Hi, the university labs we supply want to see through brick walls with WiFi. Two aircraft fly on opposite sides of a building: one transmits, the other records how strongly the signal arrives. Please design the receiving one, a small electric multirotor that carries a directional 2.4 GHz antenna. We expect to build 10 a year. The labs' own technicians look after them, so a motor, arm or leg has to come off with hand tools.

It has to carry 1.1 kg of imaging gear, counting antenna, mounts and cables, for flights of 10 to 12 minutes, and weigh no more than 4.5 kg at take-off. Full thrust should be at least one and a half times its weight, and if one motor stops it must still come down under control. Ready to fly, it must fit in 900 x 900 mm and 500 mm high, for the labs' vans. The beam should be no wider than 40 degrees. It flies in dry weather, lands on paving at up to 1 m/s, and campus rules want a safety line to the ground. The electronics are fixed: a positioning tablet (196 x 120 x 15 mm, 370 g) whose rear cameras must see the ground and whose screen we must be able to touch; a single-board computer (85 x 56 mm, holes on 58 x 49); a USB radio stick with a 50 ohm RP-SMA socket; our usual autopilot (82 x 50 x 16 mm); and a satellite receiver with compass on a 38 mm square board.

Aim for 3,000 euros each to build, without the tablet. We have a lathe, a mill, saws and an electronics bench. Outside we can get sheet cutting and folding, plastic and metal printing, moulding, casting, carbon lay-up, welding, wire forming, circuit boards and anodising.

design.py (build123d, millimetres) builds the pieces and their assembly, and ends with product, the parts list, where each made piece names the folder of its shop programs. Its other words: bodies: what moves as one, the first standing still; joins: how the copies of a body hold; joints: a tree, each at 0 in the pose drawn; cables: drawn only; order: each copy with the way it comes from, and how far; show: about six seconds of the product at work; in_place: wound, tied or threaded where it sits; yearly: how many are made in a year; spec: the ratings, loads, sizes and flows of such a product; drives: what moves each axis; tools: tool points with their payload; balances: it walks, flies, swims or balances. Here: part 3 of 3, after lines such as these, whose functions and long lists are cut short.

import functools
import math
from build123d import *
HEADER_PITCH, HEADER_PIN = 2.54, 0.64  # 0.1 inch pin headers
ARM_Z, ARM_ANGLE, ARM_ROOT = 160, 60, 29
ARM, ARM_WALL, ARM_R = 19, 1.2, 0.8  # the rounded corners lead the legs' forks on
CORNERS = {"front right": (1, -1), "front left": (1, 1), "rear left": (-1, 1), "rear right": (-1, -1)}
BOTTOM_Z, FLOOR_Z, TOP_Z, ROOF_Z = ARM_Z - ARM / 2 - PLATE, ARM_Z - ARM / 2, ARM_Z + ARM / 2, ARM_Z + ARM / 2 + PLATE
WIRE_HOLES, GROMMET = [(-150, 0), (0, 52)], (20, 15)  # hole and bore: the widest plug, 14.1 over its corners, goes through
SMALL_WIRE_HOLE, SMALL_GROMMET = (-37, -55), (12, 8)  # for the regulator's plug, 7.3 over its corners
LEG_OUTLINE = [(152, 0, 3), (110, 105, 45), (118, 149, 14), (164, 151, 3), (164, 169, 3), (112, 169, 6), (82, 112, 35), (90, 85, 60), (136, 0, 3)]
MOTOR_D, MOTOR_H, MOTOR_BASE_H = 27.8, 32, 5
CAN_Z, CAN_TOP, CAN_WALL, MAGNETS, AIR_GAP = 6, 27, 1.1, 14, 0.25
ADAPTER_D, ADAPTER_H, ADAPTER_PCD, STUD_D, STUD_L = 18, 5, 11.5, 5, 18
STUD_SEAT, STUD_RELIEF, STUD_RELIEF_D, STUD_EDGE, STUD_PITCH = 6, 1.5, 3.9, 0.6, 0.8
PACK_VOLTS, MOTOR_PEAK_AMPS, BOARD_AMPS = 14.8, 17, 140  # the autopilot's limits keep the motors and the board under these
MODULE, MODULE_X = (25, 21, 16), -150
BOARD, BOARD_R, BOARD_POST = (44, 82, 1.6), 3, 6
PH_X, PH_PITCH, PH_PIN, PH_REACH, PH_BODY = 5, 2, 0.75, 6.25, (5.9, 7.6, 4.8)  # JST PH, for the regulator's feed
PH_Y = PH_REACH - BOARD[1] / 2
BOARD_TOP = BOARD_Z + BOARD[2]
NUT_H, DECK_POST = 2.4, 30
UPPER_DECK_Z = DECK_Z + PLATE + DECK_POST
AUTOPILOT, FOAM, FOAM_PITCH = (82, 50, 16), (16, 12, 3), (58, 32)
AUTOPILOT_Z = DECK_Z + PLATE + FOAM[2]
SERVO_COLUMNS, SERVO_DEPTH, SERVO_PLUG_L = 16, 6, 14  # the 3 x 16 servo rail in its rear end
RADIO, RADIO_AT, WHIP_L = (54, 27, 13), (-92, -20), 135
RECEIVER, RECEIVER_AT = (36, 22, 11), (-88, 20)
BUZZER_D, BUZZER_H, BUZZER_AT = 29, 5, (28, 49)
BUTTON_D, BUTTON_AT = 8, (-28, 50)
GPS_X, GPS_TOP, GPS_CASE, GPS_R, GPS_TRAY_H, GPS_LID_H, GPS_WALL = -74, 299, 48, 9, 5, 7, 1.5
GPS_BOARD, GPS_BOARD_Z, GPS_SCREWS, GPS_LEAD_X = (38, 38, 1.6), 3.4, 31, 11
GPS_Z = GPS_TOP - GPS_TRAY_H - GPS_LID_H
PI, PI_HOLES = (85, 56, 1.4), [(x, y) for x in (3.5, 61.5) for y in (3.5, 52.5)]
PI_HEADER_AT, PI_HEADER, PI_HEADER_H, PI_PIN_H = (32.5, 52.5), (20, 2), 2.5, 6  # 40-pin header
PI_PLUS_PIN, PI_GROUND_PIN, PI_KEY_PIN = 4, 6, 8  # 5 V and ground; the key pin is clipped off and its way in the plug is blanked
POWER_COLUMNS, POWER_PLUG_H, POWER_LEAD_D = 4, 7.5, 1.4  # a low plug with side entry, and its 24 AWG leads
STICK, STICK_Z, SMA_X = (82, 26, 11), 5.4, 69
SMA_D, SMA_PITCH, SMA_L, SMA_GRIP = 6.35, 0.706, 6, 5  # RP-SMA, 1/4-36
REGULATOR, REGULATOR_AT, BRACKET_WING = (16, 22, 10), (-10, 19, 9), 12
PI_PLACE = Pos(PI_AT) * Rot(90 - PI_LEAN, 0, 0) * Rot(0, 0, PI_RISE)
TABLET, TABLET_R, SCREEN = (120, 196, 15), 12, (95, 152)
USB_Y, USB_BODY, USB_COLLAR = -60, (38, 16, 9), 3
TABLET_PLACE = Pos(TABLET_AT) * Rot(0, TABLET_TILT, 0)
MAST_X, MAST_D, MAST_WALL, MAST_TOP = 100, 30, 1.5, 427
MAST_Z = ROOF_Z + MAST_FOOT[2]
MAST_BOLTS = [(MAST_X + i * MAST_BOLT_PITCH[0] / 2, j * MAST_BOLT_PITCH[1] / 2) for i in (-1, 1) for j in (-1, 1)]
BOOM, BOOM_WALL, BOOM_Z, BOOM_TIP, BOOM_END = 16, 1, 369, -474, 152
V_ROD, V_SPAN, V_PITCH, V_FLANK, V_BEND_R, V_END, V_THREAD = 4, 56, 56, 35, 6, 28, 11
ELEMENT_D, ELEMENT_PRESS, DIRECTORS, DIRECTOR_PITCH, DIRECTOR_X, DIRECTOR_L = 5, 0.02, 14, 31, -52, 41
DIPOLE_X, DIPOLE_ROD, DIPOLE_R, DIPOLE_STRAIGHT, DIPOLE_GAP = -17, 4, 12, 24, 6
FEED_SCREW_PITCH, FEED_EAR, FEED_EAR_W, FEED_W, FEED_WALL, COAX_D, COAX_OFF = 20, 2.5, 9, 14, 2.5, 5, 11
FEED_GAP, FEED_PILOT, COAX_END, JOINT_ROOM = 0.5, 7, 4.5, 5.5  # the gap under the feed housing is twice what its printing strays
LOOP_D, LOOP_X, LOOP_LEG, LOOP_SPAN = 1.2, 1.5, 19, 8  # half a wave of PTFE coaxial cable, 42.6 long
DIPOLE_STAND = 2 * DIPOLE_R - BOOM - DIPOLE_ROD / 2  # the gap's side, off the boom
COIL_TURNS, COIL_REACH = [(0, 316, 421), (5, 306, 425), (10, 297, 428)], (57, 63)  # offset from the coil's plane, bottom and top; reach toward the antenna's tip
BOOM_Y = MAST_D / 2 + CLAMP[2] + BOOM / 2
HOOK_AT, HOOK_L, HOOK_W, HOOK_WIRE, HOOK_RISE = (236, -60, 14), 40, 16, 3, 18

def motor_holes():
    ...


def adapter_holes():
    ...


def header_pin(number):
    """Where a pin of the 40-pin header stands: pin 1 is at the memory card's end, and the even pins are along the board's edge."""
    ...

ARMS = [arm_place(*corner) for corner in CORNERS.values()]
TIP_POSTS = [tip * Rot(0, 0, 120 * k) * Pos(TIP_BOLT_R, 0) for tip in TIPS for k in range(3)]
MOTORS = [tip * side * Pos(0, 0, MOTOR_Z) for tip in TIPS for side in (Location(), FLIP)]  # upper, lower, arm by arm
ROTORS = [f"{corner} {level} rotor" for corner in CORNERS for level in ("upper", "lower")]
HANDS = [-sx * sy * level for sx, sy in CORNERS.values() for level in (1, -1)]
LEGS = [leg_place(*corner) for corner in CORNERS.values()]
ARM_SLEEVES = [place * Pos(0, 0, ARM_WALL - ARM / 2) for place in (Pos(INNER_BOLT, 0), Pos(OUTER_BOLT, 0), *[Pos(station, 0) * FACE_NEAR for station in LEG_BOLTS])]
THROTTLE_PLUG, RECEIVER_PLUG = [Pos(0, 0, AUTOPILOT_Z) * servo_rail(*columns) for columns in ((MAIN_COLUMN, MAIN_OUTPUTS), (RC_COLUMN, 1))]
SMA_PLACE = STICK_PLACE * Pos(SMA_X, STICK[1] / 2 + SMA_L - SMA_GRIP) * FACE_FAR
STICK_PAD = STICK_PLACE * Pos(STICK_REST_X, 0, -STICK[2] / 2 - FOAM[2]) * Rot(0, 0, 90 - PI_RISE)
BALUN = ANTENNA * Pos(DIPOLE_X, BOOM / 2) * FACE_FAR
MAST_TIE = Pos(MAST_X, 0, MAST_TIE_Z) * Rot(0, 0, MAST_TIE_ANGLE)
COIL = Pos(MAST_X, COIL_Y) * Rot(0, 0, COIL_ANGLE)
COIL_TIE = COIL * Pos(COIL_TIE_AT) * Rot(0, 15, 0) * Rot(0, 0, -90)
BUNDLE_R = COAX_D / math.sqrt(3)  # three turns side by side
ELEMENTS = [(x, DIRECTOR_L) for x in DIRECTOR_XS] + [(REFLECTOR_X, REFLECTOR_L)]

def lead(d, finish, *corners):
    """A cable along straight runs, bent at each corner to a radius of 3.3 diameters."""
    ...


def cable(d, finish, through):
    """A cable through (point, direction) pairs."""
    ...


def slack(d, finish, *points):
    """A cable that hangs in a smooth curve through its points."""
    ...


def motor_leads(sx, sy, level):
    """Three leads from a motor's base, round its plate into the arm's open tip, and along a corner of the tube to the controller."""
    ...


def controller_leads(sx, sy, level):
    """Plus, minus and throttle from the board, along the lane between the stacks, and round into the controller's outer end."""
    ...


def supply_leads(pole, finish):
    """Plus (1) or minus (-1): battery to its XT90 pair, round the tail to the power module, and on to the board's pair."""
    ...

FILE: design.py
def to_autopilot(d, finish, socket, *run):
    """A lead that ends from above in one of the autopilot's sockets."""
    return lead(d, finish, *run, (*socket, LANE_Z), (*socket, AUTOPILOT_Z + AUTOPILOT[2] - 2))


def to_servo_rail(d, finish, plug, x, *run):
    """A lead that turns forward at x and ends in a plug on the servo rail."""
    end = (plug * Pos(0, 0, SERVO_PLUG_L)).position
    return lead(d, finish, *run, (x, end.Y, end.Z), end)


def coax():
    """From the stick up the mast under its tie, over its near side, in three upright turns at its head, and along the boom's far face into the balun."""
    plug, coil, tie, feed_y = Plane(SMA_PLACE), Plane(COIL), Plane(COIL_TIE), BOOM_Y + BOOM / 2 + COAX_OFF
    on_coil = lambda along, off, z: coil.from_local_coords((along, off, z))
    through = [(plug.from_local_coords((0, 0, 13)), plug.z_dir), ((MAST_TIE * Pos((MAST_D + COAX_D) / 2, 0)).position, UP), ((114, -17, 341), (-0.1, -0.1, 1)), ((84, -21, 373), (-1, 0, 0)), ((60, -12, 345), (0, 0.5, -1))]
    for k, (off, bottom, top) in enumerate(COIL_TURNS):
        in_tie = (COIL_TIE * Rot(0, 0, 120 * k - 30) * Pos(BUNDLE_R, 0)).position
        through += [(on_coil(0, off, bottom), coil.x_dir), (in_tie, tie.z_dir), (on_coil(0, off, top), -coil.x_dir)]
        through += [(on_coil(-reach, off + 2, (bottom + top) / 2), DOWN) for reach in COIL_REACH[k:k + 1]]
    through += [((48, 40, 396), (-0.6, 0.2, -1)), ((12, feed_y, BOOM_Z), AFT), ((DIPOLE_X + COAX_END, feed_y, BOOM_Z), AFT)]
    return cable(COAX_D, "white plastic", through)


def balun():
    """The half-wave loop from one end of the dipole to the other, and the cable's core to the upper end. The three screens are soldered together."""
    in_housing = lambda *at: (BALUN * Pos(at)).position
    z, back = DIPOLE_STAND + (DIPOLE_ROD + LOOP_D) / 2, LOOP_X - LOOP_LEG
    return [lead(LOOP_D, "copper", *[in_housing(x, side * LOOP_SPAN / 2, z) for x, side in ((LOOP_X, 1), (back, 1), (back, -1), (LOOP_X, -1))]),
            lead(1, "white plastic", in_housing(COAX_END, 0, COAX_OFF), in_housing(1, -LOOP_SPAN / 2, z - 0.5))]


def on_computer(x, y, z):
    return (PI_PLACE * Pos(x, y, z)).position


def power_lead(pin, finish, side):
    """From the regulator's upper end, in under the cover, and through the power plug to its pin."""
    end, x, top = header_pin(pin), REGULATOR_AT[0] + side * HEADER_PITCH / 2, REGULATOR_AT[1] + REGULATOR[1] / 2
    lane, z = (top + end.Y - side * HEADER_PITCH) / 2 - 2, PI[2] + PI_HEADER_H + POWER_PLUG_H - POWER_LEAD_D / 2
    return lead(POWER_LEAD_D, finish, *[on_computer(*at) for at in ((x, top, REGULATOR_LEAD_Z), (x, lane, REGULATOR_LEAD_Z), (end.X, lane, z), (end.X, end.Y, z))])


def names(piece, first, count=1):
    return [f"{piece}-{first + k}" for k in range(count)]


def put(copies, way=(0, 0, 1), travel=40):
    return {"put": [copies] if isinstance(copies, str) else copies, "from": list(way), "travel": travel}


def axis_of(place, sign=1):
    return Plane(place).z_dir * sign


def arm_name(k):
    return f"Blue arm-{k + 1}" if k < 2 else f"Black arm-{k - 1}"


def propeller_name(k):
    return f"Propeller {'CCW' if HANDS[k] > 0 else 'CW'}-{HANDS[:k + 1].count(HANDS[k])}"


def motor_parts(k):
    return [f"Motor {part}-{k + 1}" for part in ("base", "stator", "windings", "bell", "magnet ring", "shaft", "clip")] + names("Motor bearing", 2 * k + 1, 2)


def rotor_parts(k):
    return [f"{piece}-{k + 1}" for piece in ("Motor bell", "Motor magnet ring", "Motor shaft", "Motor clip", "Prop adapter", "Centring ring", "Prop washer", "Prop nut")] + names("Adapter screw", 3 * k + 1, 3) + [propeller_name(k)]


def arm_steps(k):
    upper, lower = 2 * k, 2 * k + 1
    steps = [put(arm_name(k)), put(names("Arm sleeve", 4 * k + 1, 2), UP, 25), put(names("Arm sleeve", 4 * k + 3, 2), axis_of(LEGS[k]), 25),
             put(f"Motor plate-{upper + 1}"), put(motor_parts(upper)), put(names("Upper motor screw", 2 * k + 1, 2), DOWN),
             {"group": f"lower motor {k + 1}", "steps": [put(f"Motor plate-{lower + 1}"), put(motor_parts(lower), DOWN), put(names("Motor screw", 2 * k + 1, 2))]},
             put(f"@lower motor {k + 1}", DOWN)]
    steps += [put(f"Spacer-{3 * k + i + 1}", Plane(TIP_POSTS[3 * k + i]).x_dir, 20) for i in range(3)]
    steps += [put(names("Tip bolt", 3 * k + 1, 3), UP, 60), put(names("Tip nut", 3 * k + 1, 3), DOWN, 50)]
    for m in (upper, lower):
        steps += [put(f"Prop adapter-{m + 1}", axis_of(MOTORS[m])), put(names("Adapter screw", 3 * m + 1, 3), axis_of(MOTORS[m]))]
    return {"group": f"arm {k + 1}", "steps": steps}


def leg_steps(k):
    """The leg is screwed together at its top, slid foot first into its sleeve, and screwed there and at the foot."""
    out, along = axis_of(LEGS[k]), Plane(LEGS[k]).from_local_coords(Vector(LEG_OUTLINE[1][:2]) - Vector(LEG_OUTLINE[0][:2])) - LEGS[k].position
    sides = list(enumerate((out, -out)))
    at_top = [put(names("Leg screw", 6 * k + 3 * i + 1, 2), way, 15) for i, way in sides]
    at_foot = [put([f"Leg screw-{6 * k + 3 * i + 3}", f"Cradle screw-{2 * k + i + 1}"], way, 15) for i, way in sides]
    return [{"group": f"leg {k + 1}", "steps": [put(f"Leg plate-{2 * k + 2}"), put(names("Leg spacer", 4 * k + 1, 4), out), put(f"Leg plate-{2 * k + 1}", out), *at_top]},
            put(f"@leg {k + 1}", along.normalized(), 130), *at_foot]


def propeller_steps(k):
    hub = {"group": f"propeller {k + 1}", "steps": [put(propeller_name(k)), put(f"Centring ring-{k + 1}", DOWN, 10)]}
    return [hub, *[put(copy, axis_of(MOTORS[k]), 25) for copy in (f"@propeller {k + 1}", f"Prop washer-{k + 1}", f"Prop nut-{k + 1}")]]


def made(folder, material, finish, **more):
    return {"folder": folder, "material": material, "finish": finish, **more}


def bought(name, material, finish, grams, **more):
    return {"bought": name, "material": material, "finish": finish, "grams": grams, **more}


def thread(male, d, pitch, start, end):
    return {"male": male, "d": d, "pitch": pitch, "from": list(start), "to": list(end)}


def spacer_unit(name, material, finish, grams, length):
    return bought(name, material, finish, grams, threads=[thread(False, 3, 0.5, (0, 0, 0), (0, 0, length))])


UP, DOWN, FORE, AFT, NEAR, FAR = (0, 0, 1), (0, 0, -1), (1, 0, 0), (-1, 0, 0), (0, -1, 0), (0, 1, 0)

(FAR_HOLE_X, FAR_HOLE_Y), (NEAR_HOLE_X, NEAR_HOLE_Y) = WIRE_HOLES[1], SMALL_WIRE_HOLE
GROMMETS = names("Grommet", 1, len(WIRE_HOLES)) + ["Small grommet-1"]
BOARD_SOCKETS = names("Controller socket", 1, 8) + ["Supply socket-1", "Signal connector-1", "Tail connector-1", "Throttle connector-1", "Auxiliary connector-1"]
LANE_Z = UPPER_DECK_Z - 3.5
SIGNAL_Z = BOARD_TOP + 2.3
REGULATOR_LEAD_Z = REGULATOR_AT[2] + REGULATOR[2] / 2
MOTOR = "brushless outrunner motor 2216, 800 KV, 16.8 V 17 A 180 W"
COMPUTER = "single-board computer Raspberry Pi, 5 V 4 W"
AUTOPILOT_UNIT = "autopilot Pixhawk, 5 V 2 W, with gyroscopes, accelerometers, compass and barometer"
LAMINATE, BLACK = "FR4", "black plastic"
PI_OUT, PI_ALONG, TABLET_FORE = axis_of(PI_PLACE), Plane(PI_PLACE).x_dir, Plane(TABLET_PLACE).x_dir
HOOK_END = (Pos(HOOK_AT) * Rot(0, -HOOK_RISE, 0) * Pos(HOOK_L - 2 * HOOK_WIRE, 0)).position
USB_END = (TABLET_PLACE * Pos(TABLET[0] / 2 + USB_BODY[0] - 8, USB_Y, USB_BODY[2] / 2)).position

product = {
    "name": "Coaxial eight-rotor aircraft with a Yagi antenna for WiFi through-wall imaging",
    "yearly": 10,
    "pieces": {
        "Bottom plate": made("bottom_plate", LAMINATE, BLACK),
        "Top plate": made("top_plate", LAMINATE, BLACK),
        "Motor plate": made("motor_plate", LAMINATE, BLACK),
        "Leg plate": made("leg_plate", LAMINATE, BLACK),
        "Autopilot deck": made("autopilot_deck", LAMINATE, BLACK),
        "Accessory deck": made("accessory_deck", LAMINATE, BLACK),
        "Blue arm": made("arm", "aluminium 6063-T6", "#2456b8 anodised"),
        "Black arm": made("arm", "aluminium 6063-T6", "black anodised"),
        "Spacer": made("spacer", "aluminium 6061-T6", "black anodised"),
        "Arm sleeve": made("arm_sleeve", "aluminium 6061-T6", "aluminium"),
        "Prop adapter": made("prop_adapter", "aluminium 7075-T6", "black anodised", threads=[thread(True, STUD_D, STUD_PITCH, (0, 0, ADAPTER_H + STUD_SEAT + STUD_RELIEF), (0, 0, ADAPTER_H + STUD_L))]),
        "Centring ring": made("centring_ring", "acetal (POM)", BLACK),
        "Distribution board": made("distribution_board", "FR4", "green plastic"),
        "Battery pad": made("battery_pad", "foam", "black foam"),
        "Autopilot pad": made("autopilot_pad", "foam", "grey foam"),
        "Stick pad": made("autopilot_pad", "foam", "white foam"),
        "Tablet pad": made("tablet_pad", "foam", "black foam"),
        "Stalk foot": made("stalk_foot", "PA12", BLACK),
        "Stalk": made("stalk", "aluminium 7075-T6", "black anodised"),
        "GPS tray": made("gps_tray", "PA12", BLACK),
        "GPS lid": made("gps_lid", "PA12", BLACK),
        "Computer bracket": made("computer_bracket", "PA12", BLACK),
        "Computer cover": made("computer_cover", "PA12", "#26282b plastic"),
        "Cradle": made("cradle", "PA12", BLACK),
        "Cradle cap": made("cradle_cap", "PA12", BLACK),
        "Mast foot": made("mast_foot", "PA12", BLACK),
        "Mast": made("mast", "PVC", "white plastic"),
        "Mast plug": made("mast_plug", "PA12", "white plastic"),
        "Clamp plate": made("clamp_plate", "aluminium 6061-T6", "#1fa9b4 anodised"),
        "V bolt": made("v_bolt", "stainless steel 304", "stainless steel", threads=[thread(True, V_ROD, 0.7, (side * V_SPAN / 2, V_END - V_THREAD, 0), (side * V_SPAN / 2, V_END, 0)) for side in (1, -1)]),
        "Boom": made("boom", "aluminium 6063-T6", "aluminium"),
        "Boom sleeve": made("boom_sleeve", "aluminium 6061-T6", "aluminium"),
        "Director": made("director", "aluminium 6061-T6", "aluminium"),
        "Reflector": made("reflector", "aluminium 6061-T6", "aluminium"),
        "Dipole": made("dipole", "brass C260", "tin"),
        "Feed housing": made("feed_housing", "PA12", BLACK),
        "Balun housing": made("balun_housing", "PA12", "white plastic"),
        "Balun lid": made("balun_lid", "PA12", "white plastic"),
        "Motor base": bought(MOTOR, "aluminium", "black anodised", 8, threads=[thread(False, 3, 0.5, (*at, 0), (*at, MOTOR_BASE_H)) for at in motor_holes()]),
        "Motor stator": bought(MOTOR, "silicon steel", "grey steel", 20),
        "Motor windings": bought(MOTOR, "copper", "copper", 15),
        "Motor bearing": bought(MOTOR, "bearing steel", "steel", 0.8),
        "Motor bell": bought(MOTOR, "aluminium", "black anodised", 5, threads=[thread(False, 2, 0.4, (*at, CAN_TOP + 0.8), (*at, MOTOR_H)) for at in adapter_holes()]),
        "Motor magnet ring": bought(MOTOR, "steel and neodymium", "black paint", 23.4),
        "Motor shaft": bought(MOTOR, "hardened steel", "steel", 1.9),
        "Motor clip": bought(MOTOR, "spring steel", "blackened steel", 0.1),
        "Propeller CCW": bought("propeller 11 x 4.7 slow-fly, tractor", "PA6-GF30", "#a9abae plastic", 12),
        "Propeller CW": bought("propeller 11 x 4.7 slow-fly, pusher", "PA6-GF30", "#a9abae plastic", 12),
        "Speed controller": bought("brushless speed controller 16.8 V 20 A, sleeved, with 3.5 mm bullet sockets", "circuit board", BLACK, 25),
        "Power module": bought("power module 28 V 200 A, Hall current sensor and 5.3 V 3 A output", "circuit board", BLACK, 24),
        "Battery": bought("lithium polymer battery pack 4S, 14.8 V 10 Ah, 10 C and 20 C in bursts, with balance lead", "lithium polymer", "#1f9a36 plastic", 800),
        "Battery strap": bought("hook-and-loop battery strap 25 x 300", "fabric", "black fabric", 6),
        "Cable tie": bought("cable tie 2.5 x 150, nylon, 80 N", "pa66", BLACK, 0.3, flexible=True),
        "Mast tie": bought("cable tie 2.5 x 160, nylon, 80 N", "pa66", "white plastic", 0.4, flexible=True),
        "Coil tie": bought("cable tie 2.5 x 100, nylon, 80 N", "pa66", "white plastic", 0.3, flexible=True),
        "Regulator tie": bought("cable tie 2.5 x 100, nylon, 80 N", "pa66", BLACK, 0.3, flexible=True),
        "Grip tape": bought("hook-and-loop tape 38 x 152, self-adhesive pair", "fabric", "black fabric", 6),
        "Controller socket": bought("XT30PW board socket, 15 A, 30 A peak", "nylon and brass", BLACK, 1.3),
        "Controller plug": bought("XT30U plug, 15 A, 30 A peak", "nylon and brass", BLACK, 1),
        "Supply socket": bought("XT90PW-M board inlet, male, 90 A, 180 A peak", "nylon and brass", BLACK, 8),
        "Supply plug": bought("XT90 plug, male, 90 A, 180 A peak", "nylon and brass", BLACK, 7),
        **{name: bought("XT90 socket, female, 90 A, 180 A peak", "nylon and brass", BLACK, 7) for name in ("Battery socket", "Module socket")},
        "Auxiliary connector": bought("JST PH socket with plug, 2 poles, 2 A", "nylon and brass", "white plastic", 0.3),
        "Tail connector": bought("JST GH socket with plug, 5 poles", "nylon and brass", "white plastic", 0.4),
        "Throttle plug": bought("crimp plug 2.54 mm, 3 x 8 poles", "nylon and brass", BLACK, 2.5),
        "Servo plug": bought("servo plug 2.54 mm, 3 poles", "nylon and brass", BLACK, 0.4),
        "Power plug": bought("low-profile socket 2.54 mm, 2 x 4 ways, side entry, 3 A, way 8 blanked as its key", "nylon and brass", BLACK, 0.6),
        "Signal connector": bought("JST GH socket with plug, 6 poles", "nylon and brass", "white plastic", 0.4),
        "Throttle connector": bought("JST GH socket with plug, 10 poles", "nylon and brass", "white plastic", 0.6),
        "Autopilot case": bought(AUTOPILOT_UNIT, "ABS", BLACK, 18),
        "Autopilot board": bought(AUTOPILOT_UNIT, "circuit board", "green plastic", 20),
        "Telemetry radio": bought("telemetry radio 915 MHz, 5 V 0.5 W, with whip antenna", "ABS", BLACK, 24),
        "Control receiver": bought("radio control receiver 2.4 GHz, 5 V 0.2 W", "ABS", BLACK, 8),
        "Buzzer": bought("piezo buzzer 5 V, cased", "ABS", BLACK, 4),
        "Safety button": bought("lit safety push button 3.3 V, for an 8 mm hole", "nylon", "red plastic", 2),
        "GPS module": bought("satellite receiver module with patch antenna and compass, 5 V 0.3 W", "circuit board", "green plastic", 17),
        "Computer board": bought(COMPUTER, "circuit board", "#1d5e34 plastic", 28),
        "Computer USB port": bought(COMPUTER, "tinned steel", "tin", 6),
        "Computer network port": bought(COMPUTER, "tinned steel", "tin", 5),
        "Status lamp": bought("status LED module 3.3 V 0.05 W, with a 2 x 2 header socket", "PC", "#a9c6f5 plastic", 2),
        "Memory card": bought("microSD card", "epoxy", BLACK, 0.3),
        "Regulator": bought("step-down regulator 6 to 23 V in, 5 V 3 A out, sleeved", "circuit board", "#5a5fa8 plastic", 8),
        "WLAN stick": bought("USB WLAN adapter 2.4 GHz, 5 V 1 W, RP-SMA", "ABS", "white plastic", 22, threads=[thread(True, SMA_D, SMA_PITCH, (SMA_X, STICK[1] / 2, 0), (SMA_X, STICK[1] / 2 + SMA_L, 0))]),
        "Antenna plug": bought("RP-SMA crimp plug, 50 ohm, with white boot", "brass", "white plastic", 3, threads=[thread(False, SMA_D, SMA_PITCH, (0, 0, 0), (0, 0, SMA_GRIP))]),
        "Tablet": bought("positioning tablet 7 inch with fisheye and depth cameras and its own cell", "glass and plastic", "dark grey plastic", 370),
        "Serial bridge": bought("micro USB plug with serial bridge, 5 V", "PVC", BLACK, 7),
        "Nose damper": bought("rubber damper ball 15 x 19, button ends", "silicone", "#2a44b4 rubber", 2),
        "Grommet": bought("rubber grommet for a 20 mm hole, 20 x 15, 1.5 mm panel", "rubber", "black rubber", 1.9),
        "Small grommet": bought("rubber grommet for a 12 mm hole, 12 x 8, 1.5 mm panel", "rubber", "black rubber", 0.9),
        "Element cap": bought("rubber end cap 5 x 9", "rubber", "black rubber", 0.25),
        "Boom cap": bought("rubber end cap, square 16 x 16", "rubber", "black rubber", 1.2),
        "Tether hook": bought("screw-gate link 3 x 40", "stainless steel", "stainless steel", 6),
        "Leg spacer": spacer_unit("nylon round spacer M3 x 19, threaded, outside 6", "nylon", BLACK, 0.5, ARM),
        "Board post": bought("aluminium round spacer M3 x 6, plain, outside 6", "aluminium", "black anodised", 0.3),
        "Deck post": spacer_unit("aluminium round spacer M3 x 30, threaded, outside 6", "aluminium", "black anodised", 1.8, DECK_POST),
        "Thumb nut": spacer_unit("aluminium thumb nut M3", "aluminium", "black anodised", 0.6, 4),
        **{name: bought("nylon pan-head screw M3 x 10", "nylon", finish, 0.12, threads=[thread(True, 3, 0.5, (0, 0, 0), (0, 0, -10))]) for name, finish in (("Leg screw", "#d8d8d2 plastic"), ("Cradle screw", BLACK))},
        "Cap screw": bought("knurled thumb screw M3 x 10, with collar, head 12 x 7.5", "stainless steel 303", "stainless steel", 3.7, threads=[thread(True, 3, 0.5, (0, 0, 0), (0, 0, -10))]),
        "Prop washer": bought("large or penny washer ISO7093 M5, 15 x 1, zinc steel", "mild steel", "zinc steel", 1.21),
        "Stalk pin": bought("slotted spring pin ISO 8752 1.5 x 8, heavy duty, 1.58 kN", "spring steel", "blackened steel", 0.07, flexible=True),
        **{name: {"bought": "ISO7380 M3x6"} for name in ("Motor screw", "Deck screw")},
        **{name: {"bought": "ISO7380 M3x8"} for name in ("Upper motor screw", "Cover screw")},
        **{name: {"bought": "ISO7380 M3x25"} for name in ("Body bolt", "Tip bolt")},
        **{name: {"bought": "ISO4032 M3"} for name in ("Body nut", "Tip nut", "Board nut")},
        **{name: {"bought": "ISO10511 M3"} for name in ("Mast nut", "Accessory nut", "Leg nut")},
        **{name: {"bought": "ISO10511 M4"} for name in ("V bolt nut", "Boom nut")},
        **{name: {"bought": "TAPPING 2.9x9.5"} for name in ("Bracket screw", "Mast screw")},
        "Board screw": {"bought": "ISO7380 M3x12"},
        "Leg bolt": {"bought": "ISO7380 M3x30", "finish": "zinc steel"},
        "Stalk screw": {"bought": "ISO7380 M3x10"},
        "Inner arm bolt": {"bought": "ISO7380 M3x30"},
        "Mast bolt": {"bought": "ISO7380 M3x35"},
        "Boom bolt": {"bought": "ISO7380 M4x25", "finish": "zinc steel"},
        "Adapter screw": {"bought": "ISO4762 M2x6"},
        "Prop nut": {"bought": "ISO7040 M5", "finish": "blackened steel"},
        "Computer screw": {"bought": "TAPPING 2.2x6.5"},
        "GPS screw": {"bought": "TAPPING 2.2x9.5"},
        "Cap insert": {"bought": "INSERT M3x5"},
        "Clamp screw": {"bought": "TAPPING 3.9x13"},
        "Feed screw": {"bought": "TAPPING 2.9x25"},
    },
    "bodies": {"frame": ["Bottom plate-1"], **{rotor: rotor_parts(k) for k, rotor in enumerate(ROTORS)}},
    # The V bolts' lock nuts go half a turn past contact, 250 N each and 150 MPa in the plate: the clamp screws, not friction, keep the antenna's height and aim.
    "joins": [
        *[[element, "Boom-1", "press"] for element in names("Director", 1, DIRECTORS) + ["Reflector-1"]],  # knurled
        *[[f"Element cap-{k + 1}", element, "press"] for k, element in enumerate(2 * (names("Director", 1, DIRECTORS) + ["Reflector-1"]))],
        ["Boom cap-1", "Boom-1", "press"],
        *[[f"Nose damper-{k}", f"{plate} plate-1", "snap"] for k in (1, 2) for plate in ("Top", "Bottom")],
        *[[grommet, "Top plate-1", "snap"] for grommet in GROMMETS],
        *[[socket, "Distribution board-1", "solder"] for socket in BOARD_SOCKETS],
        *[[f"Cable tie-{k // 2 + 1}", f"Speed controller-{k + 1}", "tie"] for k in range(8)],
        *[["Regulator tie-1", held, "tie"] for held in ("Regulator-1", "Computer bracket-1")],
        *[[strap, held, "tie"] for strap in names("Battery strap", 1, 2) for held in ("Battery-1", "Bottom plate-1")],
        ["Stalk-1", "Stalk foot-1", "glue"], ["Stalk-1", "GPS tray-1", "glue"], ["Safety button-1", "Top plate-1", "glue"],
        ["Stalk pin-1", "Stalk-1", "press"], ["Stalk pin-2", "Stalk-1", "press"],
        *[[f"Arm sleeve-{k + 1}", arm_name(k // len(ARM_SLEEVES)), "glue"] for k in range(len(ARMS) * len(ARM_SLEEVES))],  # retaining compound
        *[[f"Centring ring-{k + 1}", propeller_name(k), "press"] for k in range(len(ROTORS))],
        *[[insert, "Cradle-1", "press"] for insert in names("Cap insert", 1, 2)],  # set in hot
        ["Mast plug-1", "Mast-1", "glue"], ["Balun lid-1", "Balun housing-1", "glue"], ["Mast tie-1", "Mast-1", "tie"],
        ["Dipole-1", "Feed housing-1", "clamp"], ["Dipole-1", "Balun housing-1", "glue"],  # the feed screws press the rod on the boom with about 100 N; epoxy at its ends spares the solder
        # These are self-adhesive or on double-sided tape, and peel off
        *[[unit, "Bottom plate-1", "glue"] for unit in ("Power module-1", "Battery pad-1")],
        *[[unit, "Top plate-1", "glue"] for unit in ("Telemetry radio-1", "Control receiver-1", "Buzzer-1")],
        *[[pad, other, "glue"] for pad in names("Autopilot pad", 1, 4) for other in ("Autopilot deck-1", "Autopilot case-1")],
        ["Regulator-1", "Computer bracket-1", "glue"], ["Tablet pad-1", "Cradle cap-1", "glue"],
        ["Stick pad-1", "Mast foot-1", "glue"], ["Stick pad-1", "WLAN stick-1", "glue"], ["Grip tape-1", "Battery pad-1", "glue"], ["Grip tape-1", "Battery-1", "glue"],
        *[[part, "Computer board-1", "solder"] for part in (*names("Computer USB port", 1, 2), "Computer network port-1")],
        # Plugs hold by their sprung contacts and pull out by hand
        *[[f"Controller plug-{k}", f"Controller socket-{k}", "press"] for k in range(1, 9)],
        ["Module socket-1", "Supply socket-1", "press"], ["Supply plug-1", "Battery socket-1", "press"],
        ["Throttle plug-1", "Autopilot board-1", "press"], ["Servo plug-1", "Autopilot board-1", "press"], ["Status lamp-1", "Computer board-1", "press"], ["Memory card-1", "Computer board-1", "press"],
        ["Power plug-1", "Computer board-1", "press"], ["WLAN stick-1", "Computer USB port-1", "press"], ["Serial bridge-1", "Tablet-1", "press"],
    ],
    "joints": [{"name": rotor, "type": "hinge", "on": "frame", "moves": rotor, "at": list(motor.position), "axis": [0, 0, hand]} for rotor, motor, hand in zip(ROTORS, MOTORS, HANDS)],
    # Direct drive at 800 rpm/V: 0.14 N m at 12 A, 0.2 N m at 17 A, 11,800 rpm unloaded on 14.8 V. With its propeller it turns at 5,100 rpm in hover and 7,000 at the throttle limit.
    "drives": [{"joint": rotor, "by": [f"Motor stator-{k + 1}", f"Motor magnet ring-{k + 1}"], "rated": 0.14, "peak": 0.2, "speed": 70800, "brake": False} for k, rotor in enumerate(ROTORS)],
    #   At the throttle limit each upper rotor gives 10.5 N and each lower one 6.8: 69 N, 1.85 times that weight.
    #   The imaging gear that is drawn, 1.06 kg with its coaxial cable, is that payload, and nothing more is carried on top of it
    "tools": [{"on": "Mast foot-1", "at": [MAST_X, 0, MAST_Z], "payload_kg": 1.1}],
    "balances": True,
    # Throttle limit: on the pack's whole voltage these propellers would draw 20 to 24 A a motor, so the autopilot, which reads the power module, is set to
    #   hold every throttle to 11 V at the motor (65% on 16.8 V, 79% on 14 V), and to take all throttles back above 110 A from the pack. It is not armed without both settings.
    #   At 11 V a motor takes 15.4 A and 170 W, within its 17 A and 180 W and its controller's 20 A; each controller then draws 13 A from the pack at most.
    # 14.8 V; 38 to 45 A in hover, and 96 A at the throttle limit (102 A on a pack at 14 V), for seconds. The rail bears 136 A (8 x 17 A). In series, on 8 AWG:
    #   battery (100 A, 200 A in bursts), XT90 pair (the hard stop; 180 A peak), power module (200 A), XT90 pair, distribution board (140 A). The live half of each pair is the female.
    #   From the board, an XT30 and 18 AWG to each 20 A controller; from each controller, three 18 AWG leads through the arm to its motor.
    #   The motors have neither brakes nor encoders: the controllers commutate from back EMF.
    #   This rail has no fuse and the pack no protection board, since either would cut the rotors in flight: the autopilot reads volts and amps, and lands at 14 V.
    # 5.3 V, 3 A: power module to autopilot by the six-wire lead, which also carries the current and voltage readings.
    #   The autopilot feeds control receiver, buzzer and safety button by one lead each, satellite receiver and compass by two, and the telemetry radio by two (supply and data).
    #   Its eight throttle outputs go from MAIN OUT on the servo rail by one lead to the board, and on by a 6-pole plug to the nose and a 5-pole plug to the tail.
    #   The control receiver goes to RC IN on the same rail. The safety button inhibits all throttles.
    # 5 V, 3 A: through a 1.1 A resettable fuse and a 2-pole PH plug on the board to the regulator, and on to the keyed power plug on the computer's header:
    #   red to pin 4 (5 V), black to pin 6 (ground). The computer feeds WLAN stick and status lamp.
    # The tablet runs on its own cell and reaches the autopilot by the serial bridge. The dipole reaches the stick by 50 ohm coaxial cable.
    # A lead of several wires is one cable; the bullet and DF13 plugs and the pack's balance lead are not drawn
    # At the dipole's gap a half-wave loop is a 4:1 balun: 50 ohm unbalanced to the 200 ohm of the folded dipole among its elements. The cable is bonded in the housing's bore.
    "cables": [
        *[wire for corner in CORNERS.values() for level in (1, -1) for wire in motor_leads(*corner, level) + controller_leads(*corner, level)],
        *supply_leads(1, "red rubber"), *supply_leads(-1, "black rubber"),
        to_autopilot(2, "black rubber", (-28, 0), (MODULE_X, 0, FLOOR_Z + MODULE[2]), (MODULE_X, 0, 186), (-118, 0, LANE_Z)),
        to_servo_rail(3.4, "black rubber", THROTTLE_PLUG, -72, (0, BOARD[1] / 2 + 0.5, SIGNAL_Z), (FAR_HOLE_X, FAR_HOLE_Y + 1, SIGNAL_Z), (FAR_HOLE_X, FAR_HOLE_Y + 1, 197), (-74, 42, 197)),
        to_autopilot(2, "red rubber", (-28, -13), (-84, -20, ROOF_Z + RADIO[2]), (-86, -24, 212), (-68, -30, 228), (-46, -35, 218), (-38, -35, LANE_Z)),
        to_autopilot(2, "red rubber", (-18, -13), (-94, -26, ROOF_Z + RADIO[2]), (-90, -33, 198), (-60, -38, 199), (-34, -32, LANE_Z - 2.5), (-26, -23, LANE_Z)),
        to_servo_rail(2, "red rubber", RECEIVER_PLUG, -62, (-84, 20, ROOF_Z + RECEIVER[2]), (-88, 24, 210), (-72, 32, 226), (-56, 38, 212), (-62, 33, 192)),
        to_autopilot(1.5, "red rubber", (12, 0), (BUZZER_AT[0], BUZZER_AT[1] - 8, ROOF_Z + BUZZER_H), (BUZZER_AT[0], BUZZER_AT[1] - 8, LANE_Z), (BUZZER_AT[0], 4, LANE_Z)),
        to_autopilot(1.5, "red rubber", (2, 13), (*BUTTON_AT, ROOF_Z - 9), (*BUTTON_AT, 155), (FAR_HOLE_X - 3.5, FAR_HOLE_Y - 3, 155), (FAR_HOLE_X - 3.5, FAR_HOLE_Y - 3, LANE_Z)),
        to_autopilot(2, "black rubber", (-18, 13), (GPS_X + GPS_LEAD_X, 2, GPS_Z + 1), (GPS_X + GPS_LEAD_X, 2, 268), (-66, 8, 246), (-34, 37, 222), (-30, 37, LANE_Z)),
        to_autopilot(1.5, "red rubber", (-28, 13), (GPS_X + GPS_LEAD_X, -2, GPS_Z + 1), (GPS_X + GPS_LEAD_X, -2, 278), (-69, 1, 256), (-66, 14, 234), (-39, 35, 216), (-37, 35, LANE_Z)),
        to_autopilot(2, "black rubber", (12, -13), USB_END, (USB_END.X + 4, USB_Y + 4, 66), (97, -48, 140), (97, -48, 190), (64, -16, LANE_Z), (40, -13, LANE_Z)),
        *[lead(1, finish, (PH_X + side, PH_Y - PH_REACH - 2, SIGNAL_Z), (PH_X + side, NEAR_HOLE_Y - side, SIGNAL_Z), (NEAR_HOLE_X - side, NEAR_HOLE_Y - side, SIGNAL_Z), (NEAR_HOLE_X - side, NEAR_HOLE_Y - side, 175),
               *[on_computer(REGULATOR_AT[0] - 4 - 1.5 * side, REGULATOR_AT[1] - REGULATOR[1] / 2 - off, REGULATOR_LEAD_Z) for off in (5, 0)]) for side, finish in ((-1, "red rubber"), (1, "black rubber"))],
        power_lead(PI_PLUS_PIN, "red rubber", -1), power_lead(PI_GROUND_PIN, "black rubber", 1),
        coax(), *balun(),
        # The line is kept below the aircraft, within 45 degrees of its vertical or 15 degrees of its nose: pulled further aside, from 62 degrees off the vertical, a taut bridle meets a lower rotor.
        slack(4, "black plastic", (MAST_BOLTS[0][0], MAST_BOLTS[0][1] - 4, ARM_Z), (90, -52, ARM_Z), (104, -56, 138), (142, -58, 78), (190, -60, 32), (228, -60, 9), HOOK_AT),
        slack(4, "black plastic", (MAST_BOLTS[3][0], MAST_BOLTS[3][1] + 4, ARM_Z), (132, 50, ARM_Z), (152, 48, 140), (200, 12, 98), (232, -12, 66), (240, -40, 28), HOOK_AT),
        slack(2.5, "white fabric", (MAST_BOLTS[0][0], MAST_BOLTS[0][1] - 4, ARM_Z + 4), (92, -49, 166), (90, -62, 173.5), (76, -80, 173), (58, -83, 167), (44, -76, 160)),
        lead(7, "black plastic", (210, 5, 89), (219, -1, 81)), lead(9, "black plastic", (214, -60, 15), (232, -60, 10)),
        lead(2, "stainless steel", HOOK_END, HOOK_END + Vector(5, 0, 6)), lead(8, "black plastic", HOOK_END + Vector(5, 0, 6), HOOK_END + Vector(18, 0, 23)),
    ],
    # The straps go into the bare bottom plate, and hang open until the battery is pressed onto its tape; they are drawn closed
    "order": [
        put("Bottom plate-1"), put("Battery pad-1", DOWN), put("Grip tape-1", DOWN), {"put": names("Battery strap", 1, 2), "in_place": "threaded"},
        put(names("Board screw", 1, 4), DOWN), put(names("Board post", 1, 4)),
        {"group": "board", "steps": [put("Distribution board-1"), put(BOARD_SOCKETS)]},
        put("@board"), put(names("Board nut", 1, 4)),
        put(names("Controller plug", 1, 4), FORE, 12), put(names("Controller plug", 5, 4) + ["Module socket-1"], AFT, 14),
        put([f"Speed controller-{k}" for k in (1, 3, 5, 7)] + ["Power module-1"]), put([f"Speed controller-{k}" for k in (2, 4, 6, 8)]),
        {"put": names("Cable tie", 1, 4), "in_place": "tied"},
        *[step for k in range(4) for step in (arm_steps(k), put(f"@arm {k + 1}", UP, 80))],
        put(names("Spacer", 13, 7) + names("Nose damper", 1, 2)),
        {"group": "top", "steps": [put("Top plate-1"), put(GROMMETS), put("Computer bracket-1"), put(names("Bracket screw", 1, 2), DOWN), put("Safety button-1")]},
        put("@top"), put(names("Inner arm bolt", 1, 4) + names("Body bolt", 1, 7), DOWN), put(names("Body nut", 1, 11)),
        put("Mast foot-1"), put(names("Mast bolt", 1, 4)), put(names("Mast nut", 1, 4), DOWN),
        put(["Telemetry radio-1", "Control receiver-1", "Buzzer-1"]),
        {"group": "autopilot", "steps": [put("Autopilot deck-1"), put(names("Deck post", 1, 4) + names("Autopilot pad", 1, 4)), put(names("Deck screw", 1, 4), DOWN), put(["Autopilot case-1", "Autopilot board-1"]),
                                         put(["Throttle plug-1", "Servo plug-1"], AFT, 10)]},
        {"put": ["@autopilot"], "path": [[0, 0, 6], [-4, 5, 0], [0, 0, 70]]}, put(names("Thumb nut", 1, 4)),
        put(["Computer board-1", *names("Computer USB port", 1, 2), "Computer network port-1"], PI_OUT), put(names("Computer screw", 1, 4), PI_OUT), put(["Status lamp-1", "Regulator-1", "Power plug-1"], PI_OUT),
        {"put": ["Regulator tie-1"], "in_place": "tied"},
        {"group": "receiver", "steps": [put("GPS tray-1"), put("GPS module-1"), put("GPS lid-1"), put(names("GPS screw", 1, 4), DOWN)]},
        {"group": "accessory deck", "steps": [put("Accessory deck-1"), put("Stalk foot-1"), put(names("Stalk screw", 1, 2)), put(names("Accessory nut", 1, 2), DOWN)]},
        put("@accessory deck", FAR, 70), put(names("Deck screw", 5, 4)), put("Stalk-1"), put("@receiver"), put(names("Stalk pin", 1, 2), AFT, 15),
        put("Computer cover-1", UP, 80), put(names("Cover screw", 1, 2)), {"put": names("Accessory nut", 3, 2), "path": [[0, 0, -6], [0, 30, 0]]},
        put("Memory card-1", -PI_ALONG, 16),
        {"group": "landing gear", "steps": [put("Cradle-1"), put(names("Cap insert", 1, 2), FAR, 15), *[step for k in range(4) for step in leg_steps(k)]]},
        put("@landing gear", DOWN, 80),
        *[step for k, leg in enumerate(LEGS) for step in (put(names("Leg bolt", 2 * k + 1, 2), axis_of(leg), 30), put(names("Leg nut", 2 * k + 1, 2), axis_of(leg, -1), 15))],
        {"group": "cap", "steps": [put("Cradle cap-1"), put("Tablet pad-1", NEAR)]},
        put("Tablet-1", FAR, 220), put("@cap", FAR), put(names("Cap screw", 1, 2), FAR), put("Serial bridge-1", TABLET_FORE, 20),
        {"group": "mast", "steps": [put("Mast-1"), put("Mast plug-1", UP, 100)]},
        put("@mast", UP, 60), put("Mast screw-1", FORE, 15), put("Mast screw-2", AFT, 15),
        put("WLAN stick-1", PI_ALONG, 15), put("Stick pad-1", Plane(STICK_PAD).x_dir, 25), put("Antenna plug-1", axis_of(SMA_PLACE), 15),
        {"group": "antenna", "steps": [
            put("Boom-1"), put("Dipole-1", FORE, 180), put("Balun housing-1", FAR), put("Feed housing-1", NEAR), put(names("Feed screw", 1, 2), NEAR), put("Balun lid-1", FAR),
            put(names("Director", 1, DIRECTORS) + ["Reflector-1"], UP, 60), put(names("Element cap", 1, len(ELEMENTS))), put(names("Element cap", len(ELEMENTS) + 1, len(ELEMENTS)), DOWN),
            put("Boom cap-1", FORE), put("Clamp plate-1", NEAR), put(names("Boom bolt", 1, 2), NEAR), put(names("Boom sleeve", 1, 2), FAR), put(names("Boom nut", 1, 2), FAR)]},
        put("@antenna", FAR, 60), put(names("Clamp screw", 1, 2), FAR), put(names("V bolt", 1, 2), NEAR, 60), put(names("V bolt nut", 1, 4), FAR),
        {"put": ["Mast tie-1", "Coil tie-1"], "in_place": "tied"},
        put("Battery-1", AFT, 200),
        *[step for k in range(len(ROTORS)) for step in propeller_steps(k)],
        put("Tether hook-1", FORE), put("Supply plug-1", AFT), put("Battery socket-1", FORE, 14),
    ],
    "show": [{"move": {rotor: turns[k] * 360 for k, rotor in enumerate(ROTORS)}, "seconds": 1.5, "steady": True} for turns in
             ([1] * 8, [4] * 8, [8 if hand > 0 else 6 for hand in HANDS], [11 if hand > 0 else 9 for hand in HANDS])],
    "spec": {"grams": 3550, "volts": PACK_VOLTS, "watts": 660, "run_hours": 0.2,
             "loads": [{"on": f"Motor base-{k + 1}", "newtons": 10.5 if k % 2 == 0 else 6.8, "way": list(UP)} for k in range(len(ROTORS))]},
}
